We sell remote-controlled toys and want to add a toy robot puppy for children of three and up.
It stands on four bent legs, rolls on a wheel at each paw, and is played with indoors on dry, hard floors.

1. Volume: 100,000 a year.
2. Size and mass: no more than 175 mm wide, 180 mm long and 185 mm high, and no more than 350 g ready to play.
3. Driving: at least 0.25 m/s forwards. It must also turn, and spin on the spot.
4. Control: it obeys our existing infrared handset (38 kHz carrier) from 5 m.
5. Play: it barks, plays tunes and lights up, and answers to a touch on the head and on the rump.
6. Head: a child can turn it at least 25 degrees to each side, and it stays where it is put.
7. Energy: one hour of play per charge, at an average draw of 1.5 W. It charges from our 5 V lead, which ends in a 2.5 x 0.7 mm barrel plug.
8. Rough handling: a child will hold a wheel still while it drives, or turn it by hand. Neither may do damage.
9. Strength: nothing comes off or breaks when an ear, the nose, the tail or a wheel is pulled with 70 N, or when a hand leans on the back with 70 N.
10. Battery: it can be reached only with a tool, and whatever fastens its cover stays with the cover.
11. Maker: a plastics toy moulder with a hand assembly line. It has screwdrivers and small presses but no plant for welding plastics, and moulded pieces must leave the tool ready to assemble.

---

**What a child does to it**

Driving loads are small: 350 g weighs 3.4 N. Hands set the structure. A 70 N pull on a wheel acts 46 mm from the hip, if the leg is fixed to the body there, so it bends the joint with 3.2 N m. A 70 N hand on the back puts about 17.5 N on each wheel.

**Spinning on the spot with four wheels**

One motor with a steered axle saves a motor but cannot spin the dog on the spot. Four driven wheels can, but need four gearboxes. I drive the two front wheels separately and let the rear pair run free. The head stands over the front axle, so I estimate 62% of the weight there.

The rear wheels must then slide sideways in a turn. The axles are 108 mm apart and the track is 119.6 mm. At 350 g the rear carries 1.3 N. If all tyres had a friction of 0.9, a spin would need 1.3 x 0.9 x 108 / 119.6 x 20 mm = 21 mN m at each front wheel, whose grip ends at 19 mN m. The dog would stay put. With harder rear tyres, at a friction of 0.5, it needs 12 mN m. So all four tyres are TPE from one mould, 55 Shore A in front and 90 behind.

**A motor inside a leg**

A motor in the body would need a shaft or belt down each bent leg. I put it in the leg, which is about 21 mm thick, or 18 mm inside its 1.6 mm walls. Set parallel to the axle, a 15 mm motor with its boss, pinion and terminals takes almost 21 mm. It therefore lies along the leg and drives through a right angle.

A worm would do that in one step, but at about 40% efficiency a 0.4 mN m motor through the same ratio gives only 10 mN m. An 8-tooth pinion on a 24-tooth crown wheel, then spur stages of 9:24, 9:24 and 9:26, make 61.6:1. At 60% efficiency that gives 0.4 x 61.6 x 0.6 = 14.8 mN m, which I rate at 14, against the 12 needed. The motor's 9,000 rpm becomes 146 rpm, or 0.31 m/s on a 40 mm wheel.

The gears and their two-part case are moulded acetal, which runs well on steel pins with a little grease. The case is a closed unit, so the drive is tested before the leg is shut.

**When the wheel is held or forced**

At stall the motor would put 1.5 x 61.6 x 0.6 = 55 mN m on the wheel. The output gear is therefore free on the axle, and a spring presses its six face notches onto a toothed disc. With 6.2 N at a radius of 2.8 mm, 40-degree flanks and a friction of 0.2, the notches ride out at 22 mN m, and drag at the spring's seat makes that about 24 mN m. That is above the tyre's 19 mN m of grip, so normal driving does not trip it. With both wheels held, the controller also stops the motors after two seconds.

**Keeping the wheels on**

The front hub is pressed on the knurled end of a hardened steel axle. A pull passes from a step on the axle to the clutch disc, then to the case, whose lugs press on posts in the outer leg. No screw is loaded on that stretch. A hand on the back bends the axle's 2.3 mm neck with 17.5 N x 7.5 mm / 1.19 mm³ = 110 MPa, which is little for hardened steel. A 70 N pull across the wheel makes it 440 MPa, so the axle must be specified to at least grade 8.8, which yields at 640 MPa.

Each rear hub turns on an 8 mm post under a screw with a 10 mm washer head. A 5.3 mm hole in the wheel's dome admits the screwdriver, but the washer cannot pass it.

**Legs trapped in the body's seam**

A leg pushed in from outside and held by a screw would hang the whole 3.2 N m on that thread. Instead each inner leg half has a hollow hexagon, 13 mm across flats, between a shoulder and a flange. The two torso shells close round it. The moment becomes about 3.2 N m / 19 mm = 170 N at the flange's edge, and the pull itself adds 35 N. Together they bend the 2.8 mm flange with 205 x 3 / 20 mm³ = 31 MPa. ABS yields near 40. One screw through a lug only takes up play. The price is a groove behind the flange that needs slides in the mould.

**Head, ears and tail**

The head turns on a hollow acetal post, screwed to a deck in the back. A rubber ring gives the friction, and a rib in a notch stops the head at 30 degrees each way, so the touch lead twists only a little.

Soft one-piece ears would bring a second material into the head and need a joint to its hard shell. I make each ear as two cemented ABS shells, with a stem trapped in the head's seam. A pull at the ear's lower end acts 31 mm from the stem and bends it with about 14 MPa. The tail has a 9 x 8.8 mm tenon, cemented into a socket in the back. At its root, 70 N x 27 mm / 68 mm³ gives 28 MPa.

**Power, sound and signals**

Three small nickel cells would give the same voltage but weigh about twice as much. One 14500 lithium cell of 3.7 V and 0.5 Ah weighs 19 g and holds 1.85 Wh, or 1.2 hours at 1.5 W. It lies in a bay in the belly, behind a screwed door. The door's screw has a 1.7 mm neck in a 2 mm hole, so its thread cannot fall out of the lug.

The charge socket is screwed down through a flange that takes the plug's push. A 28 mm speaker sits over 19 holes in the chest. The receiver and two blue lamps stand behind the collar, which is a tinted polycarbonate window. Copper foils under the crown and the rump sense touch.

Motor leads run up the legs and through the hollow hexagons, and the head's lead runs through the neck post. Combs under the back hold the touch leads. Each lead ends in a plug on the one main board.

**Moulding 100,000 a year**

At this volume every shell is injection moulded. ABS is stiff, takes a good surface and can be joined with solvent cement, which suits a line without welding plant. Walls are 1.5 to 2 mm, the seams of head and torso lap by 1.3 mm, and bosses and ribs are drafted. The axle is cold headed, with rolled knurls.

**Building and opening it**

1. Each gearbox is filled, shut and tested, then screwed into its outer leg.
2. The hub is pressed on while an anvil can still back the axle. Then the leg is closed.
3. The speaker, charge socket, power slider and board go into the lower torso. The legs are laid in from above, their lugs are screwed down and the leads plugged in.
4. The back, already carrying head and tail, goes on with five screws from below.
5. The cell and its door come last.

The five screws open the body again. The domes are cemented, so a worn tyre means a new wheel.

**Check against the brief**

- Volume: moulding and cold heading suit 100,000 a year. Whether the hand line keeps up, with 42 screws in each dog, isn't shown. Its work time and the moulds' cavities must be worked out.
- Size: met, 155 wide, 158 long and 165 mm high, against 175, 180 and 185.
- Mass: about 310 g by estimate, to be weighed.
- Speed: 0.31 m/s by calculation, to be tested.
- Turning and spinning: to be tested. The margin is 14 against 12 mN m and rests on assumed friction.
- Handset at 5 m: to be tested. The receiver looks forward and the neck post stands behind it, so commands from behind are the weak case. If they fall short, a second receiver must be added, facing aft.
- Sound and light: provided. Touch through the 2 mm shells is to be tested.
- Head: met, 30 degrees each way against 25. Its friction is to be tested.
- Energy: 1.2 hours by calculation on the cell's rated capacity, to be tested. The socket takes the given plug.
- Held or forced wheel: to be tested. The clutch may slip anywhere from 19 to 33 mN m as friction varies. With only one wheel held, it may go on slipping until the child lets go, which wears its teeth. The controller therefore still needs a time limit for each motor.
- 70 N loads: to be tested. The worked stresses are 14 to 31 MPa in ABS; the ears' flanges, the cemented joints, the pressed hubs, the neck and the screws of legs and rear wheels are not proven by them.
- Battery: met, with a screwed door and a captive screw.
- Maker: met for the plastics, with screws, press fits and cement, and no machining of moulded pieces. The brief names no soldering plant, so the board and all leads must be bought in ready soldered.

One more fault stays open: front and rear tyres look alike, and a dog with soft tyres behind would not spin. The rear compound must get its own colour, which isn't in the model yet. One trade-off remains. The wheels have no encoders, so timed moves will vary with the floor and the charge.

design.py (build123d, millimetres) builds the pieces and their assembly, and ends with product, the parts list, where each made piece names the folder of its shop programs. Its other words: bodies: what moves as one, the first standing still; joins: how the copies of a body hold; joints: a tree, each at 0 in the pose drawn; holds_by: the pair that keeps a setting, or hand, or load; stops: copies that meet at the end of a range; couples: gears, screws, belts and cables; rolls: how it runs on the floor; cables: drawn only; order: each copy with the way it comes from, and how far; show: about six seconds of the product at work; along: threaded on before the wire is fixed; yearly: how many are made in a year; spec: the ratings, loads, sizes and flows of such a product; drives: what moves each axis; tolerances: datums, sizes and fits that matter, by piece. Part 1 of 3:

FILE: design.py
"""Wheeled robot puppy. The dog faces -y and +x is its left side; shells keep the heights at which they stand."""
import math
from bisect import bisect
from functools import cache
from itertools import accumulate

from build123d import *


# ---- Shells and screws
WALL, LEG_WALL, THIN_WALL = 2.0, 1.6, 1.5  # head and torso; legs; ears and tail
LIP, LIP_HIGH, LIP_PLAY = 0.95, 1.3, 0.1  # the lap at a seam
ROOT = 0.6  # bosses and ribs end this far under the skin
DRAFT, RIB = 1.0, 1.1
SCREW, LONG, SHORT = 2.3, 8, 6  # tapping screws
PILOT, CLEAR, BOSS, WELL, WELL_WALL, WELL_FLOOR = 1.8, 2.6, 4.6, 4.8, 1.2, 1.4

# ---- Torso. Rows: y, half width, belly, back, widest line
TORSO = [(-61.5, 1.5, 64.7, 67.7, 66.2), (-60.5, 6.5, 58.5, 73, 66), (-58, 12.5, 52.5, 78.6, 65.4), (-52.5, 19.3, 46, 84.8, 64.2), (-45, 23.8, 41.3, 89.6, 62.6),
         (-36, 25, 39.5, 91.2, 62), (-27, 24.8, 39.7, 88.8, 62), (-17, 23.7, 40.8, 85, 62), (-8, 22.5, 41.7, 82.6, 62), (2, 21.5, 42.2, 81.3, 62),
         (10, 21.3, 42.2, 81.2, 62), (18, 22.8, 40.7, 83.5, 62), (27, 24.4, 38.7, 86.8, 62), (35, 24.7, 38.2, 87.8, 62), (43, 22.8, 39.8, 85.7, 62),
         (50, 16.8, 45, 80, 62), (54, 9.5, 52, 72.3, 62), (55.7, 1.5, 60.5, 63.5, 62)]
TORSO_FULL = 2.2  # 2 is an ellipse, more is squarer
SEAM_Z, SEAM_KNEE_Y, SEAM_RISE = 62, -42, 12  # the seam is level, and climbs round the chest at this angle
WAIST = [(0.5, 22.3, 21.6), (3.3, 20.3, 18.7), (10.2, 20.3, 18.7), (10.3, 20.8, 19.1), (11.8, 22.6, 21.3)]  # the groove: y, half width, half height
WAIST_Z, WAIST_Y, WAIST_DEEP = 61.7, 6, 1.0
HIP_Y, FLANK_X, SOCKET_X, SEAT_RIM, HIP_PLAY = 35, 25.1, 22.1, 1.8, 0.05  # legs sit at y = +-HIP_Y on flat seats, and their flanges behind these
SPIGOT, SPIGOT_BORE, BACKING_X = 13, 7.4, 28.7  # hexagon across flats; the leg's wall is filled out behind it
FLANGE_W, FLANGE_H, FLANGE_R, FLANGE_T = 17.6, 19, 6.5, 2.8
HIP_SCREW_X, HIP_SCREW_AHEAD, HIP_LUG_W, HIP_LUG_T = 16.6, 6.2, 4.8, 2  # a lug on each flange is screwed to the lower torso
TORSO_SCREWS = [(15.3, -30.5), (-15.3, -30.5), (18.3, 20), (-18.3, 20), (0, 50.9)]
TORSO_SCREW_Z = 57.5
DOOR_W, DOOR_FRONT, DOOR_BACK, DOOR_R, DOOR_GAP, DOOR_WALL = 28.4, -10.3, 45.3, 3, 0.2, 1.8
BAY_FOOT, BAY_TOP, BAY_FLARE, BAY_WALL, BAY_DRAFT = 36, 60.4, 0.4, 1.4, 2
LUG_Y, LUG_D, LUG_Z, LUG_SEAT = -15.3, 7.4, 39.2, 43
CAPTIVE_HOLE, CAPTIVE_L, CAPTIVE_NECK = 2, 14, (1.7, 8)  # the door's screw is wound through its lug; its thread is out of the boss before it is back at the lug
LEDGES, LEDGE_X, DOOR_RIBS = (-3.5, 24, 38), 11.8, (-3.5, 36)  # ribs in the bay on which the door seats, and ribs on the door 0.3 under the cell
TAB_X, TAB_W, TAB_Z, TAB_T, TAB_OUT = 9.3, 3.4, 47.8, 1.4, 1.8
CELL_D, CELL_L, CELL_Y, CELL_Z, CRADLES = 14.5, 52.5, -7.6, 52.8, (-3.5, 33)  # 14500 cell with its protection board
PAD_W, PAD_T = 12, 4  # foam that keeps the cell against the bay's rear wall
SPEAKER_Y, SPEAKER_Z, SOUND_HOLE = -40.5, 53, 2.4
JACK_AT, JACK_Z, JACK_D, JACK_L, JACK_NOSE = (7.4, -21.6), 43.6, 6, 8.4, (4.6, 2.2)  # socket for a 2.5 x 0.7 barrel plug
JACK_EARS, JACK_FLANGE = 11, 1.2  # two screws through its flange take the plug's push
SLIDER_X, SLIDER_Y, SLIDER_Z = -11.2, -21, 45.8
KNOB_W, KNOB_L, KNOB_Z = 3.2, 4, 41.6
SLIDER_L, SLIDER_LIFT, LEVER_PLAY = 9.4, 0.15, 0.3  # the slider stops in its slot, and so far under the switch's steel frame; the lever lies loose in it
COLLAR_Y, COLLAR_Z, COLLAR_TILT, COLLAR_W, COLLAR_L, COLLAR_LAND = -40.5, 82.4, 12.5, 38.4, 35.4, 0.7
COLLAR_BEAD = [(-2.6, 1), (0.2, 0.9), (0.5, 0.65)]  # the rim round its seat: height, and width beyond the seat
COLLAR_GAP = 0.4  # between collar and rim, for its play and its gate's scar
CLIPS, CLIP_X, CLIP_Z = (-30.5, 15), 1.3, 75.5  # combs under the back that grip the touch leads

# ---- Neck. Only the head's lip is outside
NECK_Y, NECK_TURN, NECK_RANGE = -42.5, 3, 30
DECK_T, DECK_LOW, DECK_HIGH, LEDGE_Z, NECK_Z, NECK_TOP = 2.7, 79.3, 81.3, 87, 88.4, 92.3
NECK_D, NECK_BORE, NECK_LIP, NECK_FLANGE, NECK_FLANGE_T, NECK_SHOULDER, NECK_PLAY = 14, 8, 23.8, 19, 2.4, 21.6, 0.15
NECK_BLEND, NECK_BLEND_Z = 4, 90  # the lip sweeps out into the head with this radius, from this height
FOOT_L, FOOT_W, FOOT_SCREW, STOP_RIB = 19.4, 11.4, 7.2, 3
RING_BORE, RING_CORD, RING_Z, RING_SQUEEZE = 11.5, 1.5, 90.4, 0.25

# ---- Head, with y = 0 at its seam. Rim: x, z of the left half
HEAD_RIM = [(0, 165.3), (13, 163.3), (24, 157), (31, 146), (35, 133), (35.3, 121), (33, 108.5), (24.5, 99), (13, 92.6), (0, 89.8)]
SKULL_Z, SKULL_DEPTH, SKULL_FULL = 133, 36, 2.1
NOSE_Z, FACE_DEPTH, NOSE_SEAT = 118, 29.6, -37.6
FACE_FULL = [(0, 6.5, 1.8), (25, 4.6, 2.3), (50, 3.9, 2.8), (90, 4.4, 3.1), (125, 5.2, 3), (155, 6.2, 3.4), (180, 6, 3.9)]  # degrees from the brow; fullness across, and along
SWELLS = {"muzzle": (4.6, 116.9, 8.6, 8, 6.6), "flews": (7, 109, 7.5, 4.2, 3), "forehead": (0, 147, 15.5, 8.5, 0.9), "eye hollow": (19.5, 133, 10, 13.5, -2.9),
          "brow": (19, 149.5, 8, 3, 1.3), "bridge": (9, 143.5, 3.4, 5.5, 0.9), "cheek": (26, 109.5, 9.5, 8, 3), "chin": (0, 95.5, 9.5, 4.4, 3), "mouth": (4.5, 103.5, 6, 2.6, -0.8),
          "dimple": (13.5, 103.8, 3.6, 3.4, -1.8)}  # x, z, half width, half height, rise
EYE, EYE_RIM, EYE_DOME = (20.3, 131.8, 9.9, 12.6), 0.9, 2.9  # x, z, half width, half height; its edge lies so deep, its middle so much higher
SMILE = [(0, 108.2), (7.5, 107.5), (13, 107.9), (15.6, 108.2), (16.2, 106.6), (13, 102.6), (7, 100), (0, 99.2)]  # under the upper lip
MOUTH = [(0, 107.9), (4.4, 107.6), (6, 106.6), (4.2, 104.2), (0, 103.3)]
LIP_DEEP, MOUTH_DEEP, TONGUE = 1.4, 2.6, (105.5, 4.2, 1.2, 1.3)  # the tongue: z, half width, half height, rise
FANG = (6.6, 106.7, 2, 2.6, 0.5)  # x, z, width, height, depth under the lip
NOSE = [(0, 121.6), (4.7, 121.1), (6.9, 118.4), (4.6, 114.3), (0, 112.2)]
NOSE_HIGH, NOSE_PEG = 4, (5, 2.4)
HEAD_SCREWS = [(19.3, 148.6), (-19.3, 148.6), (18.4, 106.5), (-18.4, 106.5)]
HEAD_SCREW_Y = -11
# Ear rows: z, y, half width, x, half thickness
EAR = [(159.2, 0.3, 1.4, 29.4, 0.9), (158.3, 0.3, 5.2, 29.7, 3), (155.2, 0.3, 9.2, 31.7, 4.7), (149.5, 0.3, 12.5, 35.6, 5.1), (142, 0.3, 14.3, 39.2, 4.8), (132, 0.3, 14.7, 41.2, 4.6),
       (123, -0.4, 13.2, 40.9, 4.5), (117.5, -1.6, 9.6, 39.7, 4.1), (113, -1, 6.4, 38.2, 3.2), (110.6, 0.3, 3.4, 37.2, 2), (109.7, 0.7, 1.1, 36.9, 0.7)]
EAR_CUP = 0.007  # the edges curl toward the head
EAR_PEGS = [(0, 136), (-1, 120)]
STEM_X, STEM_Z, STEM_TILT = 31.2, 145.5, 24.5  # where the ear's stem meets the head's skin
STEM_SHOULDER, STEM_NECK = (13, 15, 147.8), (9, 11, 146.5)  # on the head's skin, and through its wall: width, height, z of the middle
STEM_FLANGE, STEM_FLANGE_T, STEM_SEAT = (15, 12.6, 140), 2.8, 4.2  # it lies on a flat seat so far under the skin
EAR_RIB_Y, EAR_RIB_Z = 3.9, (118, 155)  # ribs of both halves meet and are cemented
PEG, PEG_SOCKET = 1.8, 4

# ---- Tail. Rows: y, z inside the curl; y, z outside; half thickness
TAIL = [(41.1, 85.8, 49.7, 80.2, 4.4), (43.6, 88.2, 51.2, 83.6, 4.4), (45.3, 91.8, 55, 88.8, 4.8), (46.4, 96.5, 58.3, 97, 5.3), (45.5, 100.5, 56.3, 107, 5.7), (43.7, 102.3, 48.5, 115, 6),
        (41.8, 102.2, 39.5, 116.6, 6.1), (40.4, 101, 33.3, 111.5, 6), (39.2, 99.8, 31.8, 104.5, 5), (37.6, 98.8, 33, 100.8, 3), (36, 98.6, 34.8, 99.1, 0.8)]
TUFTS, TUFT = [(44.6, 112.9, 10), (49.6, 109.2, 8), (52.4, 104.2, 8), (54, 98.2, 0)], (5.2, 6.2, 4.5)  # y, z, tilt; half sizes
TAIL_Y, TAIL_Z, TAIL_TILT, TENON, TENON_Z, TAIL_PEGS = 45.4, 83, 33, (9.1, 8.9), 73.5, [(38.5, 107.5), (51.5, 95.5)]  # the tenon has the root's whole section

# ---- Legs. Outline (y, z) and crown of the thigh and of the shin
LEG_X = 34
LEGS = {"front": (([(-36, 79.5), (-42, 78), (-46, 73), (-48, 66), (-49.6, 58), (-50.3, 51), (-47, 45), (-40, 41.5), (-33, 42), (-27, 47), (-22.5, 54.5), (-20.3, 63), (-20.7, 70.5), (-24, 76.3), (-29.5, 79)], (-35, 62.5)),
                  ([(-45, 53), (-51, 50), (-56.8, 43), (-62.6, 34.5), (-66.8, 25), (-67, 15), (-61.8, 8), (-53, 6.3), (-44, 10), (-37, 18), (-33, 28), (-30.8, 38), (-32, 45), (-37.5, 51)], (-50, 27))),
        "rear": (([(35, 79.3), (29, 78.4), (23, 75.8), (19.5, 71), (18.7, 65), (21, 57), (25, 49.5), (30, 43), (36, 39.8), (43, 41), (48.5, 46.5), (50, 55), (48.3, 64.5), (45.3, 72), (41, 77.3)], (35, 62)),
                 ([(44, 51), (37, 49), (32.2, 43), (30.8, 36), (32.5, 28), (36.6, 19), (43.5, 10.8), (52, 7), (61, 7.7), (67.5, 14), (68.5, 23), (64, 32.5), (57, 41), (50.5, 48)], (50, 26)))}
LEG_HALVES = {1: ((12, 2.6), (11.8, 2.8)), -1: ((8.5, 4.2), (9.6, 2.8))}  # outer and inner half: height and fullness of thigh and shin
LEG_SCREWS = {"front": [(-35.5, 74.6), (-24.6, 68.6)], "rear": [(63.5, 23.7), (37, 33), (33.5, 74.6)]}
LEG_SCREW_X, REGISTER, WHEEL_BOSS = 30, 0.7, 15
KNEE_RIBS = {"front": 8.3, "rear": 4.7}  # so far to each side of the line from axle to hip

# ---- Wheels, along their own z from the middle of the tyre
AXLE_Y, WHEEL_X, WHEEL_R = 54, 59.8, 20
TYRE_W, TYRE_EDGE, RIM_R, SEAT_R, HUB_FACE, HUB_R, DOME_TIP, DOME_HOLE = 15.4, 18.3, 17.4, 16.2, -13.3, 11.5, 17.8, 5.3
TYRE_STRETCH = 0.8  # the tyre's bore is so much smaller across than its seat
POST_D, POST_CORE, POST_END, POST_PLAY, END_PLAY, WASHER = 8, 4.4, 2.4, 0.3, 0.2, 10

# ---- Gearbox, along its own x from the axle and its own z from the joint of case and cover
GEARBOX_X, GEARBOX_TILT = 34.7, 26.5
MODULE, BACKLASH, SHIFT, MOTOR_SHIFT = 0.4, 0.08, 0.4, 0.3
MOTOR_TEETH, CROWN_TEETH, SMALL_TEETH, BIG_TEETH, OUT_TEETH = 8, 24, 9, 24, 26
THIRD_X = MODULE * (SMALL_TEETH + OUT_TEETH) / 2 + 0.15  # the output gear has no shift, for thick roots, so its pinion's shift moves them apart
SECOND_X = THIRD_X + MODULE * (SMALL_TEETH + BIG_TEETH) / 2
CROWN_X = SECOND_X + MODULE * (SMALL_TEETH + BIG_TEETH) / 2
CROWN_Z, SECOND_Z, THIRD_Z, OUT_Z = -3.4, -0.9, 1.2, 3.4  # undersides
CROWN_ROOT, CROWN_TIP, CROWN_TOP, WHEEL_T, PINION_T, OUT_T, GEAR_PLAY = -2.2, -1.38, 1.1, 1.6, 3.4, 2.7, 0.15
GATE_R = 3.2
PIN_D, PIN_L, PINS = 1.5, 12, [(THIRD_X, -4.2), (SECOND_X, -5.9), (CROWN_X, -5.9)]
CASE_R, CASE_WALL, CASE_FLOOR, COVER_FLOOR, LUG_T, CRADLE_H = 5.9, 1.1, 6.4, -3.7, 1.5, 2.5
RELIEF_DEEP, RELIEF_ANGLE = 0.5, 18  # the bevel on the case's roof, where it passes under the knee's crease
PIN_MOUTHS, LEAD_IN = (CASE_FLOOR, SECOND_Z + WHEEL_T + PINION_T + GEAR_PLAY, CROWN_TOP + GEAR_PLAY), 0.35  # where the pins enter the case
CASE_SCREWS, COVER_SCREWS = [(3, 9.4), (3, -9.4)], [(10, 9.4), (10, -9.4)]  # the first pair holds the gearbox in the leg, the second shuts it
CASE_PEGS, FOOT_SCREW_X, COVER_END = [(6.5, 8.4), (CROWN_X + 5.4, -5.6)], -6.7, -5.8
MOTOR_X, MOTOR_D, MOTOR_FLATS, MOTOR_L, MOTOR_BOSS, MOTOR_SHAFT = CROWN_X + 7.2, 12, 10, 15, 4, 1  # N20 can
MOTOR_BOSS_L, PINION_ROOM = 1, 4.8  # ahead of the boss's seat the wall is relieved round the pinion, which floats with the motor and its shaft
PINION_AT, PINION_L, PINION_TIGHT = 1.65, 2.55, 0.03  # on the motor's shaft, whose knurl stands 0.04 higher all round and is drawn plain
AXLE_D, AXLE_FROM, AXLE_TO, COLLAR_AT, AXLE_COLLAR, TIGHT = 2.5, -4.5, 27, 3.8, (4.8, 0.8), 0.03
BORE_BAND, AXLE_BAND = 0.065, 0.055  # the bores that are pressed on knurls are held to so much over size, and the axle to so much under
AXLE_THICK, AXLE_THIN = 3.2, 2.3  # between collar and clutch disc; in the hub, so that its knurl passes the disc and the bearing
SPRING_D, SPRING_WIRE, SPRING_COILS, SPRING_L, SPRING_FREE = 4.5, 0.5, 5, 5, 7.7  # 2 N/mm: 5.4 N as fitted, 6.2 N with the teeth on their crests
CLUTCH_D, CLUTCH_Z, CLUTCH_T, CLUTCH_TEETH, NOSE_D, NOSE_END = 7.2, 11.2, 2.8, 6, 10.4, 17
DOG_HIGH, DOG_TOP, DOG_ANGLE, DOG_R = 0.4, 0.4, 40, 2.8  # the clutch's teeth at their mean radius

# ---- Board and what stands on it
BOARD_W, BOARD_FRONT, BOARD_BACK, BOARD_Z, BOARD_T, BOARD_R = 27, -53.5, 17.5, 63.5, 1.2, 1.5
BOARD_NOTCH, BOARD_HOLDER = 5.8, (10.3, 16)  # round the front torso screws' bosses; a rib of the back holds it down against the cell's plug
BOARD_SCREWS, BOARD_RESTS = [(10.3, -14.8), (-3.5, -23.5)], [(12.3, -49.7), (-12.3, -49.7)]
RECEIVER_AT, RECEIVER_Z, LAMPS, LAMP_Z, LEAD_PITCH = (0, -51), 77.8, [(8.5, -50.8), (-8.5, -50.8)], 77.5, 2.54
PLUGS = {"left motor": (10.6, -36), "right motor": (-10.6, -36), "speaker": (10.6, -43), "charge": (10.6, -7.6), "head": (-10.6, 7), "rump": (-10.6, 0)}
PLUG_PITCH, CELL_PLUG, CELL_PITCH, CELL_PINS_OFF = 1.25, (10.2, 12.5), 2, 0.55  # JST PH: its pins stand so far off the middle of its body
SMALL_HEADER, CELL_HEADER = (3.2, 4.25, 4.2), (4.5, 5.9, 6)

# ---- Bought units
SLIDE_SWITCH_L = 8.6  # body length along the travel
SLIDE_SWITCH_W = 4.4  # body width
SLIDE_SWITCH_H = 4.5  # body height, along the lever
SLIDE_SWITCH_TURN = 0  # 0: lever up from the board, 90: lever level with the board
SLIDE_SWITCH_MID = 2.25  # height of the body's middle above the board
SLIDE_SWITCH_LEVER = 10  # how far the lever stands out
SLIDE_SWITCH_LEVER_X = 2  # lever size along the travel
SLIDE_SWITCH_LEVER_Y = 1.5  # lever size across
SLIDE_SWITCH_TRAVEL = 2  # travel from one position to the next
SLIDE_SWITCH_WAYS = 2  # positions
SLIDE_SWITCH_PINS = [[-2, 0], [0, 0], [2, 0]]  # pins' places on the board, x and y
SLIDE_SWITCH_PEGS = [-4.1, 4.1]  # x of the frame's solder legs, if it has them
SLIDE_SWITCH_PIN = 0.6  # pin width
SPEAKER_D = 28  # outside diameter
SPEAKER_H = 5  # depth over all
SPEAKER_RIM = 2  # width of the gasket on the rim
SPEAKER_RIM_H = 0.6  # gasket thickness
SPEAKER_TRAY = 2.6  # basket depth, rim to floor
SPEAKER_FLOOR = 22  # diameter of the basket's floor
SPEAKER_CUP = 13.5  # magnet cup diameter
SPEAKER_VENT = 2.2  # vents in the floor

UP, DOWN, LEFT, RIGHT, AFT, FORE = (0, 0, 1), (0, 0, -1), (1, 0, 0), (-1, 0, 0), (0, 1, 0), (0, -1, 0)
STAND = (Align.CENTER, Align.CENTER, Align.MIN)
CUT, KEEP = Mode.SUBTRACT, Mode.INTERSECT


# ---------------------------------------------------------------- Lofts and drafted features
def slope(degrees):
    return math.tan(math.radians(degrees))


def evened(rows, count, closed=False):
    """A table at even steps, on a smooth curve through its rows."""
    steps = [math.dist(a, b) for a, b in zip(rows, rows[1:] + rows[:closed])]
    rates = [[(v - u) / h for u, v in zip(a, b)] for a, b, h in zip(rows, rows[1:] + rows[:1], steps)]
    blend = lambda i, j, way: [p + way * (q - p) * steps[i] / (steps[i] + steps[j]) for p, q in zip(rates[i], rates[j])]
    slopes = [blend(k - 1, k, 1) for k in range(len(steps))]
    slopes = slopes + slopes[:1] if closed else [blend(0, 1, -1), *slopes[1:], blend(-1, -2, -1)]
    run, out = [0, *accumulate(steps)], []
    for i in range(count + (not closed)):
        k = min(bisect(run, s := run[-1] * i / count), len(steps)) - 1
        t, h = (s - run[k]) / steps[k], steps[k]
        out.append([(1 + 2 * t) * (1 - t) ** 2 * a + t * (1 - t) ** 2 * h * p + t * t * (3 - 2 * t) * b + t * t * (t - 1) * h * q
                    for a, b, p, q in zip(rows[k], rows[(k + 1) % len(rows)], slopes[k], slopes[k + 1])])
    return out


def paced(point, count, fine=240):
    """Points at even steps along the curve point(0) to point(1)."""
    spots = [point(k / fine) for k in range(fine + 1)]
    run = [0, *accumulate(math.dist(a, b) for a, b in zip(spots, spots[1:]))]
    found = [(min(bisect(run, s := run[-1] * k / count), fine) - 1, s) for k in range(count + 1)]
    return [point((i + (s - run[i]) / (run[i + 1] - run[i])) / fine) for i, s in found]


def oval(count, full=2.0):
    """Points round a section of unit size."""
    ways = [(math.cos(2 * math.pi * k / count), math.sin(2 * math.pi * k / count)) for k in range(count)]
    return [(u / (r := (abs(u) ** full + abs(v) ** full) ** (1 / full)), v / r) for u, v in ways]


def middle(ring):
    return sum(ring, Vector()) / len(ring)


def flattened(ring, normal, shift=0.0):
    centre = middle(ring)
    return [p + normal * (shift - (p - centre).dot(normal)) for p in ring]


def sunk(rings, depth, past=0.0):
    """The rings moved in under their surface by depth (a size, or a function of the point); the first runs on by past."""
    if not depth:
        return rings
    deep, count, last = depth if callable(depth) else lambda p: depth, len(rings[0]), len(rings) - 1
    normal = lambda k, i: (rings[k][(i + 1) % count] - rings[k][i - 1]).cross(rings[min(k + 1, last)][i] - rings[max(k - 1, 0)][i]).normalized()
    way = math.copysign(1, normal(last // 3, 0).dot(middle(rings[last // 3]) - rings[last // 3][0]))
    out = [[p + normal(k, i) * (way * deep(p)) for i, p in enumerate(ring)] for k, ring in enumerate(rings)]
    for k, near, shift in ((0, 1, past), (last, last - 1, 0)):
        axis = (rings[k][0] - middle(rings[k])).cross(rings[k][count // 4] - middle(rings[k])).normalized()
        out[k] = flattened(out[k], axis, math.copysign(shift, axis.dot(middle(rings[k]) - middle(rings[near]))))
    return out


def skin(rings, ruled=False):
    """A solid lofted through closed splines."""
    return Solid.make_loft([Wire(Edge.make_spline(r, periodic=True, parameters=list(range(len(r) + 1)))) for r in rings], ruled)


def pillow(outline, crown, high, full, place, around=28, count=12):
    """Rings of a dome that rises from an outline to its crown, with draft at the rim; place(u, v, height) sets it in space."""
    rim = evened(outline, around, True)
    reach = sum(math.dist(p, crown) for p in rim) / around

    def profile(t):
        u, v = math.cos(math.radians(83 * t)), math.sin(math.radians(83 * t))
        r = (u ** full + v ** full) ** (1 / full)
        return (u * reach - v * high * slope(DRAFT)) / r, v * high / r
    return [[Vector(place(crown[0] + (u - crown[0]) * s / reach, crown[1] + (v - crown[1]) * s / reach, h)) for u, v in rim] for s, h in paced(profile, count)]


def peg(at, way, d, length, draft=DRAFT):
    """A round boss or hole, d across at its start; it narrows by the draft, or widens if that is negative."""
    plane = Plane(at, z_dir=way)
    return Solid.make_cone(d / 2, d / 2 - length * slope(draft), length, plane) if draft else Solid.make_cylinder(d / 2, length, plane)


def block(at, way, w, l, length, draft=DRAFT, r=0.0):
    """A rib, pad or pocket, w by l at its start (w along x, or along y if it runs along x), drafted like a peg."""
    grow = max(-length * slope(draft), 0)
    start, way = (Vector(at) + Vector(way) * length, -Vector(way)) if grow else (Vector(at), Vector(way))
    with BuildPart() as pad:
        with BuildSketch(plane := Plane(start, AFT if way.X else LEFT, way)):
            Rectangle(w + 2 * grow, l + 2 * grow)
        extrude(amount=length, taper=abs(draft))
        if r:
            fillet([e for e in pad.edges() if abs(e.tangent_at().dot(plane.z_dir)) > 0.5], min(r, min(w, l) / 2 - max(length * slope(draft), 0) - 0.1))
    return pad.part


def prism(plane, corners, half):
    """A polygon drawn on a plane, run out to both sides."""
    with BuildPart() as bar:
        with BuildSketch(plane.offset(-half)):
            with BuildLine():
                Polyline(*corners, close=True)
            make_face()
        extrude(amount=2 * half, dir=plane.z_dir)
    return bar.part


def web(a, b, top, thick):
    """A rib that runs down from that height and joins two bosses."""
    return Plane(((a[0] + b[0]) / 2, (a[1] + b[1]) / 2, top), (b[0] - a[0], b[1] - a[1], 0), UP).location * block((0, 0, 0), DOWN, math.dist(a, b), thick, 20, -0.6)


def lead_in(at, way, d, size=LEAD_IN):
    """The chamfer at the mouth of a hole."""
    return peg(at, way, d + 2 * size, size + 0.05, 45)


def well_wall(head, way, length, rim=0.0):
    """The tube round a sunk screw, whose head bears at that point and looks along way; rim: a ring that takes the mating boss."""
    return peg(Vector(head) - Vector(way) * (WELL_FLOOR + rim), way, WELL + 2 * WELL_WALL, length, -0.6)


def well(head, way, length):
    return [peg(head, way, WELL, length, -0.6), peg(head, -Vector(way), CLEAR, WELL_FLOOR + 0.5, 0)]


def boss(head, way, length):
    """The boss under such a screw's floor."""
    return peg(Vector(head) - Vector(way) * WELL_FLOOR, -Vector(way), BOSS, length, -0.6)


def pilot(head, way, depth):
    return peg(Vector(head) - Vector(way) * WELL_FLOOR, -Vector(way), PILOT + 0.05, depth, 0.55)


def foil(rings, along, across):
    """A patch of foil on the inside of a shell."""
    patch = Face.make_surface_from_array_of_points([[rings[k][i] for i in across] for k in along], tol=0.002, min_deg=3)
    inward = patch.normal_at().dot(middle(rings[along[1]]) - patch.center())
    return Solid.thicken(patch, math.copysign(0.2, inward))


# ---------------------------------------------------------------- Head
def both_halves(outline):
    return outline + [(-x, z) for x, z in outline[-2:0:-1]]


def bell(x, z, w, h):
    return math.exp(-(x / w) ** 2 - (z / h) ** 2)


@cache
def head_rim():
    return evened(both_halves(HEAD_RIM), 360, True)


@cache
def face_table():
    """By the angle round the nose: how far off the rim lies."""
    rim = [(math.degrees(math.atan2(abs(x), z - NOSE_Z)), math.hypot(x, z - NOSE_Z)) for x, z in head_rim()[:181]]
    return rim, evened(FACE_FULL, 180)


def face_at(angle):
    found = []
    for table in face_table():
        k = min(max(bisect(table, abs(angle), key=lambda row: row[0]), 1), len(table) - 1)
        a, b = table[k - 1], table[k]
        found += [u + (v - u) * (abs(angle) - a[0]) / (b[0] - a[0]) for u, v in zip(a[1:], b[1:])]
    return found


def face_point(x, z, depth):
    """The face over x, z, where the bare dome has that share of its depth: the swells are laid on."""
    rise = sum(h * bell(x - side * p, z - q, w, t) for p, q, w, t, h in SWELLS.values() for side in ((1, -1) if p else (1,)))
    return x, -depth * FACE_DEPTH - rise * depth ** 2, z


def face_y(x, z):
    reach, across, along = face_at(math.degrees(math.atan2(x, z - NOSE_Z)))
    return face_point(x, z, (1 - (math.hypot(x, z - NOSE_Z) / reach + slope(DRAFT)) ** across) ** (1 / along))[1]


@cache
def face_rings():
    lines = []
    for x, z in head_rim()[::5]:
        reach, across, along = face_at(math.degrees(math.atan2(x, z - NOSE_Z)))

        def profile(t):
            share = 1 - (1 - slope(DRAFT) - 2.5 / reach) * t ** along
            depth = (1 - share ** across) ** (1 / along)
            share -= slope(DRAFT) * depth
            return face_point(x * share, NOSE_Z + (z - NOSE_Z) * share, depth)
        lines.append([Vector(p) for p in paced(profile, 32)])
    rings = [list(ring) for ring in zip(*lines)]
    return rings[:-1] + [flattened(rings[-1], Vector(AFT))]


def eye_depth(p):
    """How far an eye lies under the face, smoothed over its edge."""
    x, z, w, h = EYE
    out = math.hypot((abs(p.X) - x) / w, (p.Z - z) / h)
    return 0.8 * (EYE_RIM * math.exp(-((out - 1) / 0.25) ** 2) - (EYE_DOME - EYE_RIM) * math.exp(-(out / 0.6) ** 3))


@cache
def face(depth=0.0):
    """The face, or a surface under it, which follows the eyes and sinks further behind the mouth and over the neck."""
    return skin(sunk(face_rings(), depth and (lambda p: depth + eye_depth(p) + LIP_DEEP * bell(p.X, p.Z - TONGUE[0], 15, 5) + 0.7 * bell(p.X, p.Z - HEAD_RIM[-1][1], 9, 4)), 0.5))


def carving(outline, deep, squared=1.0):
    """What lies within an outline, in front of a surface that is deep(x, z) under the face."""
    (x0, x1), (z0, z1) = [(min(values) - 0.8, max(values) + 0.8) for values in zip(*outline)]
    steps, corner = [k / 10 - 1 for k in range(21)], lambda t: math.sqrt(1 - (1 - squared) * t * t)
    grid = [[((x0 + x1 + (x1 - x0) * u * corner(v)) / 2, (z0 + z1 + (z1 - z0) * v * corner(u)) / 2) for u in steps] for v in steps]
    floor = Face.make_surface_from_array_of_points([[Vector(x, face_y(x, z) + deep(x, z), z) for x, z in row] for row in grid], tol=0.02, min_deg=3)
    return Solid.extrude(floor, Vector(FORE) * 25) & skin([[Vector(x, y, z) for x, z in outline] for y in (-42, -10)], True)


def eye_outline(side, size=1.0):
    x, z, w, h = EYE
    return [(side * x + size * w * u, z + size * h * v) for u, v in oval(16)]


def eye_blank(side):
    return skin([[Vector(x, y, z) for x, z in eye_outline(side, 0.93)] for y in (-34, -12)], True)


def eye_carving(side):
    x, z, w, h = EYE
    return carving(eye_outline(side), lambda u, v: EYE_RIM - EYE_DOME * (1 - ((u - side * x) / w) ** 2 - ((v - z) / h) ** 2), 0.65)


def mouth_carvings():
    top, (z, w, h, rise) = SMILE[0][1], TONGUE
    return [carving(evened(both_halves(SMILE), 40, True), lambda u, v: LIP_DEEP * (1 - (top - v) / 6.5 - (u / 17) ** 4), 0.85),
            carving(evened(both_halves(MOUTH), 20, True), lambda u, v: MOUTH_DEEP - (top - v) / 6 - rise * bell(u, v - z, w, h))]


def fangs():
    x, z, w, h, deep = FANG
    return [block((side * x, face_y(x, z) + deep, z), AFT, w, h, 2.4, -6, 0.9) for side in (1, -1)]


@cache
def skull_rings():
    return pillow(head_rim()[::5], (0, SKULL_Z), SKULL_DEPTH, SKULL_FULL, lambda x, z, h: (x, h, z), 48, 16)


@cache
def skull(depth=0.0):
    return skin(sunk(skull_rings(), depth, LIP_HIGH + 0.5))


def head_lap(depth, start, end):
    """The lap at the head's seam, that far under the skin, drafted toward the face."""
    rim = skull_rings()[0]
    inward = [(rim[(i + 1) % len(rim)] - rim[i - 1]).cross(Vector(AFT)).normalized() for i in range(len(rim))]
    way = math.copysign(1, -inward[0].Z)
    return skin([[p + n * (way * (depth - y * slope(2))) + Vector(0, y, 0) for p, n in zip(rim, inward)] for y in (start, end)], True)


def neck_half(way):
    """Half the lip under the head, on the side of the seam that way points to."""
    with BuildPart() as half:
        with Locations((0, 0, NECK_Z + NECK_PLAY)):
            Cylinder(NECK_LIP / 2, 5.4, align=STAND)
        split(bisect_by=Plane((0, 0, 0), z_dir=way))
        split(bisect_by=Plane((0, 0, NECK_Z + NECK_PLAY), z_dir=(0, -way[1] * slope(0.6), 1)))
    return half.part


def neck_blend(way):
    lip, reach = NECK_LIP / 2 - 0.02, NECK_BLEND * math.sin(math.radians(80))
    with BuildPart() as blend:
        with BuildSketch(Plane.XZ):
            with BuildLine():
                arc = RadiusArc((lip, NECK_BLEND_Z), (lip + NECK_BLEND * (1 - math.cos(math.radians(80))), NECK_BLEND_Z + reach), NECK_BLEND)
                Polyline(arc @ 1, (lip + 1, NECK_BLEND_Z + reach + 0.8), (0, NECK_BLEND_Z + reach + 0.8), (0, NECK_BLEND_Z), arc @ 0)
            make_face()
        revolve(axis=Axis.Z, revolution_arc=180 * way[1])
    return blend.part


def neck_hole():
    return [peg((0, 0, NECK_Z - 1), UP, NECK_D + 2 * NECK_PLAY, 6, 0), peg((0, 0, NECK_TOP), UP, NECK_FLANGE + 0.8, 4, 0)]


def stem_windows():
    """Where the ears' stems pass through the head's seam: two notches in each shell."""
    w, h, z = STEM_NECK
    notches = [block((STEM_X, 0, z), way, 18, h + 0.6, w / 2 + 0.15, 3.2) & stem_slab(STEM_SEAT + 0.5, -6) for way in (AFT, FORE)]
    return notches + [notch.mirror(Plane.YZ) for notch in notches]


def stem_seats(y, way):
    """Flats inside the head on which the ears' flanges bear, from y on."""
    seat = stem_plane().location * Rot(90, 0, 0) * block((4 - STEM_SEAT, -y, 0), -Vector(way), 8, 34, 24, -0.6)
    return [seat, seat.mirror(Plane.YZ)]


def head_screw_heads():
    return [(x, HEAD_SCREW_Y, z) for x, z in HEAD_SCREWS]


def head_rib(head, y, way):
    """Ties a screw's boss to the side of the head, from y on."""
    return block((head[0] + math.copysign(10, head[0]), y, head[2]), way, 17, RIB, 30, -0.55)


def make_face_shell():
    with BuildPart() as shell:
        add(face())
        add([eye_blank(side) for side in (1, -1)])
        for cutter in [eye_carving(1), eye_carving(-1), *mouth_carvings()]:
            add(cutter, mode=CUT)
        add(fangs())
        split(bisect_by=Plane((0, NOSE_SEAT, 0), z_dir=AFT))
        add(neck_blend(FORE))
        add(head_lap(WALL - LIP - LIP_PLAY, 0.3, -LIP_HIGH - 0.2), mode=CUT)
        add(neck_half(FORE))
        add(face(WALL), mode=CUT)
        add([seat & face(ROOT) for seat in stem_seats(-LIP_HIGH - 0.2, FORE)])
        for head in head_screw_heads():
            reach = head[1] - WELL_FLOOR - face_y(head[0], head[2])
            add((boss(head, AFT, 24) + head_rib(head, head[1] - WELL_FLOOR - 1.5, FORE)) & face(ROOT))
            add(pilot(head, AFT, reach - 3.5), mode=CUT)
        add(peg((0, NOSE_SEAT + 0.2, NOSE_Z - 1), AFT, 8.6, WALL, 2))  # backs the nose's seat
        add(block((0, NOSE_SEAT - 0.5, NOSE_Z), AFT, NOSE_PEG[0] + 0.2, NOSE_PEG[1] + 0.2, 4, 0, 0.8), mode=CUT)
        add(neck_hole() + stem_windows(), mode=CUT)
    return shell.part


def make_rear_head_shell():
    with BuildPart() as shell:
        add(skull())
        add(head_lap(WALL - LIP, 0.5, -LIP_HIGH) - block((0, 0, NECK_Z), UP, NECK_LIP + 1, 10, 10, 0))
        add(neck_blend(AFT))
        add(skull(WALL), mode=CUT)
        add([seat & skull(ROOT) for seat in stem_seats(0, AFT)])
        for head in head_screw_heads():
            add(well_wall(head, AFT, 17, REGISTER) + ((well_wall(head, AFT, 47, REGISTER) + head_rib(head, STEM_NECK[0] / 2 + 2, AFT)) & skull(ROOT)))
            add(well(head, AFT, 47), mode=CUT)
            add(peg((head[0], head[1] - WELL_FLOOR, head[2]), FORE, BOSS + 0.4, 1, -5), mode=CUT)
        add(neck_half(AFT))
        add(neck_hole() + stem_windows(), mode=CUT)
        add(block((0, NECK_D / 2 + 0.4, NECK_TOP + 0.8), AFT, STOP_RIB, 2.8, 9, -0.6) & skull(ROOT))  # ends the neck's turn
    return shell.part


def nose_hollow():
    return block((0, NOSE_SEAT, NOSE_Z), FORE, 8.6, 4.2, 1.6, 10, 2)


def make_nose():
    with BuildPart() as nose:
        add(skin(pillow(both_halves(NOSE), (0, NOSE_Z), NOSE_HIGH, 2.6, lambda x, z, h: (x, NOSE_SEAT - h, z), 20, 8)))
        add(nose_hollow(), mode=CUT)
        add(block((0, NOSE_SEAT + 3.2, NOSE_Z), FORE, *NOSE_PEG, 5.4, -0.6, 0.8))
    return nose.part


def make_head_foil():
    return foil(sunk(skull_rings(), WALL + 0.01), range(1, 7), range(-3, 4))


@cache
def ear_rings():
    return [[Vector(x + t * v - EAR_CUP * (w * u) ** 2, y + w * u, z) for v, u in oval(20, 2.2)] for z, y, w, x, t in evened(EAR, 26)]


@cache
def ear(depth=0.0):
    return skin(sunk(ear_rings()[2:-2], depth) if depth else ear_rings())


@cache
def ear_inboard():
    """All that lies on the head's side of the left ear's seam."""
    seam = [(ring[5].X, ring[5].Z) for ring in ear_rings()[1:-1]]
    with BuildPart() as side:
        with BuildSketch(Plane.XZ.offset(-60)):
            with BuildLine():
                Spline((seam[0][0] - 0.4, seam[0][1] + 2), *seam[1:-1], (seam[-1][0] - 0.4, seam[-1][1] - 2))
                Polyline((seam[-1][0] - 0.4, seam[-1][1] - 2), (seam[-1][0] - 0.4, 60), (-20, 60), (-20, 210), (seam[0][0] - 0.4, 210), (seam[0][0] - 0.4, seam[0][1] + 2))
            make_face()
        extrude(amount=120, dir=FORE)
    return side.part


def ear_pegs():
    return [(min(ear_rings(), key=lambda ring: abs(ring[5].Z - z))[5].X, y, z) for y, z in EAR_PEGS]


def stem_plane():
    """Its x points out of the head at the left ear's stem, and its y up along the wall."""
    return Plane((STEM_X, 0, STEM_Z), (math.cos(math.radians(STEM_TILT)), 0, math.sin(math.radians(STEM_TILT))), FORE)


def stem_slab(inside, outside, half=30):
    """A slab that leans like the head's wall at the ear, between those depths under its skin."""
    return prism(stem_plane(), [(-inside, -16), (-outside, -16), (-outside, 16), (-inside, 16)], half)


def stem_bar(size, less=0.0, r=1.0):
    w, h, z = size
    return block((STEM_X + 10, 0, z), RIGHT, w - 2 * less + 0.2, h - 2 * less + 0.2, 22, 0.6, r)


def stem_core():
    return stem_bar(STEM_NECK, WALL) & stem_slab(STEM_SEAT - 1.2, -12)


def head_side():
    """The head's outline at the left ear, on which the stem's shoulder bears."""
    rim = [(x + 0.12, z) for x, z in head_rim()[:180:3] if 136 < z < 159]
    with BuildPart() as side:
        with BuildSketch(Plane.XZ.offset(-20)):
            with BuildLine():
                Spline(*rim)
                Polyline(rim[-1], (10, rim[-1][1]), (10, rim[0][1]), rim[0])
            make_face()
        extrude(amount=40, dir=FORE)
    return side.part


def ear_ribs(way):
    """Two ribs down the ear, which thicken from its seam toward that side."""
    low, high = EAR_RIB_Z
    return [block((STEM_X + 5 - 9 * way[0], y, (low + high) / 2), way, 0.9, high - low, 20, -0.55) & ear(ROOT) for y in (-EAR_RIB_Y, EAR_RIB_Y)]


@cache
def make_left_outer_ear():
    with BuildPart() as shell:
        add(ear() - ear(THIN_WALL) - ear_inboard())
        add([rib - ear_inboard() for rib in ear_ribs(LEFT)])
        for x, y, z in ear_pegs():
            add(peg((x - 1.5, y, z), LEFT, PEG, 8, -0.6) & ear(ROOT))
    return shell.part


@cache
def make_left_inner_ear():
    with BuildPart() as stem:
        add(stem_bar(STEM_SHOULDER, r=2) - head_side())
        add(stem_bar(STEM_NECK) & stem_slab(STEM_SEAT + 0.3, -3))
        add(stem_bar(STEM_FLANGE, r=2) & stem_slab(STEM_SEAT + STEM_FLANGE_T, STEM_SEAT + 0.1))
    with BuildPart() as shell:
        add((ear() - ear(THIN_WALL)) & ear_inboard())
        add((stem.part & ear_inboard()) - ear(ROOT))
        add(stem_core(), mode=CUT)
        add([rib & ear_inboard() for rib in ear_ribs(RIGHT)])
        for x, y, z in ear_pegs():
            add(peg((x, y, z), RIGHT, PEG_SOCKET, 8, -DRAFT) & ear(ROOT))
            add(peg((x, y, z), RIGHT, PEG + 0.2, 1.7, 0), mode=CUT)
    return shell.part


def make_right_outer_ear():
    return mirror(make_left_outer_ear(), Plane.YZ)


def make_right_inner_ear():
    return mirror(make_left_inner_ear(), Plane.YZ)


# ---------------------------------------------------------------- Neck
def neck_foot(z, high, grow=0.0):
    return block((0, 0, z), DOWN, FOOT_L + 2 * grow, FOOT_W + 2 * grow, high, r=FOOT_W / 2 + grow - 0.2)


def neck_seat(grow=0.0):
    """The level pocket for that foot in the torso's slanted deck."""
    return block((0, NECK_Y, DECK_HIGH - grow), UP, FOOT_L + 0.5 + 2 * grow, FOOT_W + 0.5 + 2 * grow, 3 + grow, -DRAFT, FOOT_W / 2 + grow)


def stop_notch():
    """The gap in the post's flange in which the head's rib swings."""
    reach, back = NECK_FLANGE, -STOP_RIB / 2 / math.sin(math.radians(NECK_RANGE))
    wedge = prism(Plane.XY.offset(NECK_TOP + 1.5), [(0, back), (reach * slope(NECK_RANGE), back + reach), (-reach * slope(NECK_RANGE), back + reach)], 2)
    return wedge - peg((0, 0, NECK_Z), UP, NECK_D, 10, 0)


def make_neck_post():
    top, groove = NECK_TOP + NECK_PLAY, NECK_D / 2 + NECK_PLAY - RING_CORD + RING_SQUEEZE
    with BuildPart() as post:
        with BuildSketch(Plane.XZ):
            Polygon((0, LEDGE_Z), (NECK_SHOULDER / 2 - 0.05, LEDGE_Z), (NECK_SHOULDER / 2, NECK_Z), (NECK_D / 2, NECK_Z), (NECK_D / 2, RING_Z - 1), (groove, RING_Z - 1), (groove, RING_Z + 1),
                    (NECK_D / 2, RING_Z + 1), (NECK_D / 2, top), (NECK_FLANGE / 2, top), (NECK_FLANGE / 2 - 0.05, top + NECK_FLANGE_T), (0, top + NECK_FLANGE_T), align=None)
        revolve(axis=Axis.Z)
        add(neck_foot(LEDGE_Z, LEDGE_Z - DECK_HIGH))
        add(stop_notch(), mode=CUT)
        add(peg((0, 0, DECK_HIGH), UP, NECK_BORE + 0.3, 15), mode=CUT)
        add([peg((side * FOOT_SCREW, 0, DECK_HIGH), UP, PILOT + 0.05, NECK_Z - DECK_HIGH, 0.55) for side in (1, -1)], mode=CUT)
    return post.part


def collar_plane(drop=0.0):
    return Plane(Pos(0, COLLAR_Y, COLLAR_Z) * Rot(COLLAR_TILT, 0, 0)).offset(-drop)


def collar_room():
    with BuildPart() as room:
        with BuildSketch(collar_plane(0.05)):
            with Locations((0, -0.9)):
                Ellipse(COLLAR_W / 2 - 1.9, COLLAR_L / 2 - 2.5)
        with BuildSketch(Plane((0, NECK_Y, LEDGE_Z - 1.1))):
            Ellipse(12.2, 11.4)
        loft()
    return room.part


def collar_bead():
    """The torso's rim round the collar."""
    with BuildPart() as bead:
        for high, wide in COLLAR_BEAD:
            with BuildSketch(Plane(Pos(0, 0, high) * collar_plane().location)):
                Ellipse(COLLAR_W / 2 + wide, COLLAR_L / 2 + wide)
        loft(ruled=True)
        for high, wide in ((0, 0.08), (1, 0.15)):
            with BuildSketch(Plane(Pos(0, 0, high) * collar_plane().location)):
                Ellipse(COLLAR_W / 2 + wide, COLLAR_L / 2 + wide)
        loft(ruled=True, mode=CUT)
    return bead.part


def make_collar_window():
    with BuildPart() as collar:
        with BuildSketch(collar_plane()):
            Ellipse(COLLAR_W / 2 - COLLAR_GAP, COLLAR_L / 2 - COLLAR_GAP)
        with BuildSketch(Plane(Pos(0, 0, COLLAR_LAND) * collar_plane().location)):  # a land in place of a feather edge
            Ellipse(COLLAR_W / 2 - COLLAR_GAP - 0.1, COLLAR_L / 2 - COLLAR_GAP - 0.1)
        with BuildSketch(Plane((0, NECK_Y, NECK_Z - 0.1))):
            Ellipse(12.6, 12.3)
        loft(ruled=True)
        add(collar_room(), mode=CUT)
        add(peg((0, NECK_Y, LEDGE_Z), UP, NECK_SHOULDER + 0.3, 2, -2), mode=CUT)
        add(Pos(0, NECK_Y) * neck_foot(LEDGE_Z + 0.5, 3, 0.15), mode=CUT)
    return collar.part


# ---------------------------------------------------------------- Torso
@cache
def torso_rings(depth=0.0):
    """The skin, or a surface under it, which sinks further beneath the waist groove."""
    rings = [[Vector(w * u, y, mid + v * (back - mid if v > 0 else mid - belly)) for v, u in oval(28, TORSO_FULL)] for y, w, belly, back, mid in evened(TORSO, 44)]
    return sunk(rings, depth and (lambda p: depth + WAIST_DEEP * math.exp(-((p.Y - WAIST_Y) / 8) ** 4)))


@cache
def torso(depth=0.0):
    body = skin(torso_rings(depth))
    if depth:
        return body
    groove = skin([[Vector(w * u, y, WAIST_Z + h * v) for v, u in oval(28, TORSO_FULL)] for y, w, h in WAIST], True)
    return body - (block((0, WAIST[0][0], WAIST_Z), AFT, 60, 60, WAIST[-1][0] - WAIST[0][0], 0) - groove)


def under_seam(top=0.0, bottom=-70.0):
    """All that lies between these heights over the torso's seam."""
    seam = [(-110, SEAM_Z + (SEAM_KNEE_Y + 110) * slope(SEAM_RISE)), (SEAM_KNEE_Y, SEAM_Z), (110, SEAM_Z)]
    return prism(Plane.YZ, [(y, z + top) for y, z in seam] + [(y, z + bottom) for y, z in seam[::-1]], 70)


def over_deck(drop=0.0):
    return collar_plane(drop).location * block((0, 0, 0), UP, 60, 48, 20, 0)


def hexagon(y, start, end, across):
    """A leg's spigot, or its hole, from x = start to end."""
    with BuildPart() as bar:
        with BuildSketch(Plane((start, y, SEAM_Z), AFT, LEFT)):
            RegularPolygon(across / 2, 6, major_radius=False)
        extrude(amount=end - start)
    return bar.part


def hip_plate(x, y, way, thick, grow=0.0, draft=DRAFT):
    """A plate with the outline of a leg's flange."""
    return block((x, y, SEAM_Z), way, FLANGE_W + 2 * grow, FLANGE_H + 2 * grow, thick, draft, FLANGE_R + grow)

def at_hips(shape):
    """A shape drawn at y = 0 on the left side, at all four legs."""
    return [Pos(0, y) * handed for handed in (shape, shape.mirror(Plane.YZ)) for y in (-HIP_Y, HIP_Y)]


def drafted(shape, x, way):
    """Cut off outside a face at x that leans inward from the seam, up or down."""
    return shape.split(Plane((x, 0, SEAM_Z), z_dir=(-1, 0, -way[2] * slope(0.55))))


def leg_holes():
    return at_hips(hexagon(0, SOCKET_X - 1, FLANK_X + 2, SPIGOT + 2 * HIP_PLAY))


def leg_seats(way):
    """Flat seats on the flanks for the legs' shoulders."""
    return at_hips(drafted(hip_plate(FLANK_X + 0.3, 0, RIGHT, 6.5, SEAT_RIM, -8), FLANK_X, way))


def flange_rooms(way):
    return at_hips(drafted(hip_plate(SOCKET_X + 0.3, 0, RIGHT, FLANGE_T + 0.5, 0.25, 0), SOCKET_X, way))


def leg_pads(way):
    """They fill the flanks out to the flanges, from the seam up or down."""
    pads = at_hips(block((SOCKET_X + 2.7, 0, SEAM_Z - 2 * way[2]), way, 6, FLANGE_W + 2 * SEAT_RIM, 16, -0.6))
    return [pad - under_seam() if way == UP else pad & under_seam() for pad in pads]


def hip_screws():
    return [(side * HIP_SCREW_X, y - HIP_SCREW_AHEAD) for side in (1, -1) for y in (-HIP_Y, HIP_Y)]


def jack_screws():
    return pair(JACK_AT, JACK_EARS, LEFT)


def torso_screw_heads():
    return [(x, y, TORSO_SCREW_Z) for x, y in TORSO_SCREWS]


def door_outline(grow, high):
    """The door's outline, drafted up from under the belly."""
    more = 2 * (BAY_FLARE + grow)
    return block((0, (DOOR_FRONT + DOOR_BACK) / 2, BAY_FOOT), UP, DOOR_W + more, DOOR_BACK - DOOR_FRONT + more, high, BAY_DRAFT, DOOR_R + more / 2)


def bay(grow=0.0):
    return door_outline(DOOR_GAP + grow, BAY_TOP + grow - BAY_FOOT)


def lug_recess(grow=0.0):
    return block((0, LUG_Y + 2, LUG_SEAT + grow), DOWN, LUG_D + 0.4 + 2 * grow, LUG_D + 5 + 2 * grow, 8, -DRAFT, LUG_D / 2 + grow)


def slider_recess(grow=0.0):
    return block((SLIDER_X, SLIDER_Y, SLIDER_Z - 1.5 + grow), DOWN, 6 + 2 * grow, 11.5 + 2 * grow, 8, -3, 2.4 + grow)


def tab_slots():
    return [block((side * TAB_X, DOOR_BACK + 0.6, TAB_Z), UP, TAB_W + 0.4, 3.2, 14, -3) for side in (1, -1)]


def door_screw_bore(grow=0.0):
    """The plain mouth of the door screw's boss, in which the thread lies once it is undone."""
    return peg((0, LUG_Y, LUG_SEAT), UP, CLEAR + 0.3 + 2 * grow, CAPTIVE_NECK[1] - WELL_FLOOR - 0.2 + grow, 0.6)


def header_window():
    """In the bay's roof, 0.5 clear of the cell's header and flared toward the board."""
    return block((*CELL_PLUG, BAY_TOP), UP, CELL_HEADER[0] + 1, CELL_HEADER[1] + 1, BAY_WALL + 0.5, -15)


def make_lower_torso():
    stroke, jack_top = SLIDE_SWITCH_TRAVEL, JACK_Z + JACK_L
    with BuildPart() as inside:
        add(leg_pads(DOWN) + [well_wall(head, DOWN, 24, REGISTER) for head in torso_screw_heads()])
        add([bay(BAY_WALL), lug_recess(1.5), peg((0, LUG_Y, LUG_SEAT + CAPTIVE_L - 0.6), DOWN, BOSS + 0.4, CAPTIVE_L - 0.6, -DRAFT)])
        add([peg((x, y, SEAM_Z), DOWN, BOSS - 0.2, 22, -0.6) for x, y in hip_screws()])
        add(peg((0, SPEAKER_Y, SPEAKER_Z + 1.6), DOWN, SPEAKER_D + 2.8, 20, -DRAFT) - peg((0, SPEAKER_Y, SPEAKER_Z), DOWN, SPEAKER_D - 1.6, 20))
        add([block((side * 12.9, -32.3, SPEAKER_Z + 1), DOWN, 3, 3, 16, -DRAFT) for side in (1, -1)])  # webs from the speaker's ring to the wells
        add([peg((x, y, BOARD_Z), DOWN, BOSS, 26, -0.6) for x, y in BOARD_SCREWS] + [peg((x, y, BOARD_Z), DOWN, 2.2, 18, -0.6) for x, y in BOARD_RESTS])
        add([block((x, y - math.copysign(reach, y), z), DOWN, 4, 2.8, 24, -0.6) for (x, y), reach, z in ((TORSO_SCREWS[-1], 3.9, TORSO_SCREW_Z + 1), (BOARD_SCREWS[0], 2.4, BAY_TOP + 1))])  # webs to the bay
        add([block((x, y, BOARD_Z), DOWN, 1.2, 4, 2.5, -DRAFT) for x, y in ((-10, BOARD_BACK - 2.5), (2, BOARD_BACK - 2.5), (-4, 2))])  # rests for the board on the bay's roof
        add([peg((*JACK_AT, jack_top), DOWN, JACK_D + 2.6, 14, -DRAFT)] + [peg((x, y, jack_top), DOWN, BOSS, 14, -DRAFT) for x, y in jack_screws()])
        add([web(a, b, jack_top - 1, 2.6) for a, b in ((JACK_AT, BOARD_SCREWS[0]), (JACK_AT, (5.3, -27)), (jack_screws()[0], BOARD_SCREWS[1]))])
        add(block((0, DOOR_FRONT - 2, LUG_SEAT + CAPTIVE_L - 1.2), DOWN, 3, 2, CAPTIVE_L - 1.2, -0.6))  # ties the door screw's boss to the bay
        add(block((SLIDER_X, SLIDER_Y + 1.1, SLIDER_Z + 2.2), DOWN, 8.2, SLIDER_L + stroke + 6, 12, -DRAFT, 1.5))  # runs into the bay's wall
    with BuildPart() as shell:
        add((torso() + leg_seats(DOWN)) & under_seam())
        add((torso(WALL - LIP) & under_seam(LIP_HIGH, -0.5)) - [block((0, y, SEAM_Z - 1), UP, 60, FLANGE_W + 2 * SEAT_RIM + 1, 4, 0) for y in (-HIP_Y, HIP_Y)])
        add(torso(WALL), mode=CUT)
        add(inside.part & torso(ROOT))
        add([bay(), lug_recess(), slider_recess(), *leg_holes(), *flange_rooms(DOWN), *tab_slots()], mode=CUT)
        add([block((side * (LEDGE_X + 1.6), y, BAY_TOP + 0.5), DOWN, 3.2, 1.6, 22, 0.55) & torso(DOOR_WALL) for side in (1, -1) for y in LEDGES])
        for y in CRADLES:
            add(block((0, y, BAY_TOP + 0.5), DOWN, CELL_D + 3, 1.4, BAY_TOP + 2 - CELL_Z) - peg((0, y - 2, CELL_Z), AFT, CELL_D + 0.3, 4, 0) - block((0, y, CELL_Z), DOWN, CELL_D + 0.3, 4, 3, 0))
        for head in torso_screw_heads():
            add(well(head, DOWN, 24) + [peg((head[0], head[1], head[2] + WELL_FLOOR), UP, BOSS + 0.4, 1, -5)], mode=CUT)
        add([door_screw_bore(), peg((0, LUG_Y, LUG_SEAT + CAPTIVE_L), DOWN, PILOT + 0.05, CAPTIVE_L - 4, 0.55)], mode=CUT)
        for places, z, deep in ((BOARD_SCREWS, BOARD_Z, 12), (hip_screws(), SEAM_Z, 12), (jack_screws(), jack_top, SHORT - JACK_FLANGE + 0.6)):
            add([peg((x, y, z), DOWN, PILOT + 0.05, deep, 0.55) for x, y in places], mode=CUT)
        add(peg((0, SPEAKER_Y, SPEAKER_Z), UP, SPEAKER_D + 0.3, 3, -DRAFT), mode=CUT)
        add([peg((r * u, SPEAKER_Y + r * v, 50), DOWN, SOUND_HOLE, 14, 0) for r, count in ((0, 1), (4, 6), (8, 12)) for u, v in oval(count)], mode=CUT)
        add([peg((*JACK_AT, JACK_Z - 0.3), UP, JACK_D + 0.15, JACK_L + 1, -0.6), peg((*JACK_AT, JACK_Z - 0.3), DOWN, JACK_NOSE[0] + 0.3, 6, -DRAFT)], mode=CUT)
        add([block((SLIDER_X, SLIDER_Y, SLIDER_Z), UP, 5.8, SLIDER_L + stroke + 0.4, 3, -DRAFT, 1.4), block((SLIDER_X, SLIDER_Y, SLIDER_Z), DOWN, KNOB_W + 0.4, KNOB_L + stroke, 2, 0)], mode=CUT)
        add(header_window(), mode=CUT)
    return shell.part


def tail_plane(drop=0.0):
    return Plane(Pos(0, TAIL_Y, TAIL_Z) * Rot(-TAIL_TILT, 0, 0)).offset(-drop)


def upright(size, z, high, draft):
    """An oval bar under the tail, of that size at height z, running down."""
    with BuildPart() as bar:
        for down in (0, high):
            with BuildSketch(Plane((0, TAIL_Y, z - down))):
                Ellipse(*[across / 2 - down * slope(draft) for across in size])
        loft(ruled=True)
    return bar.part


def tail_socket(grow=0.0):
    return upright([size + 0.17 + 2 * grow for size in TENON], TAIL_Z + 5, TAIL_Z + 5.6 + grow - TENON_Z, 0.6)  # deeper than the tenon by its gate's scar


def lead_clip(y):
    """A comb with two slots, which narrow to a lead's diameter."""
    return block((0, y, CLIP_Z - 2.5), UP, 4 * CLIP_X + 1.2, 1.2, 16, -0.55) - [block((side * CLIP_X, y, CLIP_Z - 2.5), UP, 1.15, 3, 3.4, 2) for side in (1, -1)]


def make_upper_torso():
    with BuildPart() as inside:
        add(leg_pads(UP) + [boss(head, DOWN, 30) for head in torso_screw_heads()])
        # Ribs from the bosses to the flanks; the front pair stands over the legs' flanges and takes a pull on head or leg
        add([block((x + math.copysign(5, x), y, SEAM_Z + 3), UP, 7, RIB, 22, -0.55) for x, y in TORSO_SCREWS[2:4]])
        add([block((x + math.copysign(5, x), y, SEAM_Z + FLANGE_H / 2 + 0.7), UP, 7, LEG_WALL, 22, -0.55) for x, y in TORSO_SCREWS[:2]])
        add([block((0, y, z), UP, 52, RIB, 18, -0.55) for y, z in ((TORSO_SCREWS[0][1], 77.5), (TAIL_Y - 4.2, 71))])  # arches that keep the flanks from spreading
        add([over_deck(DECK_T), upright([size + 4 for size in TENON], TAIL_Z + 5, TAIL_Z + 7.1 - TENON_Z, 2)])
        add(neck_seat(DECK_HIGH - DECK_LOW))
        add([lead_clip(y) for y in CLIPS] + [block((*BOARD_HOLDER, BOARD_Z + BOARD_T + 0.05), UP, 4, 1.2, 20, -0.55)])
    with BuildPart() as shell:
        add((torso() + leg_seats(UP)) - under_seam())
        add(torso(WALL), mode=CUT)
        add(torso(WALL - LIP - LIP_PLAY) & under_seam(LIP_HIGH + 0.2, -0.5), mode=CUT)
        add(inside.part & torso(ROOT))
        add([over_deck(), tail_socket(), *leg_holes(), *flange_rooms(UP)], mode=CUT)
        add(collar_bead())
        add(Pos(0, NECK_Y) * block((0, 0, DECK_HIGH), DOWN, FOOT_L + 0.4, FOOT_W + 0.4, 3.2, -DRAFT, FOOT_W / 2) & over_deck(0.5))
        add(neck_seat(), mode=CUT)
        add([peg((0, NECK_Y, 76), UP, NECK_BORE + 0.3, 10), block((RECEIVER_AT[0], RECEIVER_AT[1] - 1, 73), UP, 7, 6.6, 11, r=0.8)], mode=CUT)
        add([peg((x, y, 75), UP, 5, 9) for x, y in LAMPS] + [peg((side * FOOT_SCREW, NECK_Y, 78), UP, CLEAR, 7, 0) for side in (1, -1)], mode=CUT)
        add([peg((side * FOOT_SCREW, NECK_Y, DECK_LOW), DOWN, WELL, 1.5, -10) for side in (1, -1)], mode=CUT)
        add([pilot(head, DOWN, 12) for head in torso_screw_heads()], mode=CUT)
    return shell.part


def tab_notches():
    """They let the mould reach the undersides of the door's tabs."""
    return [block((side * TAB_X, DOOR_BACK + 2.4, TAB_Z + 0.1), DOWN, TAB_W + 0.2, 5, 12, -3) for side in (1, -1)]
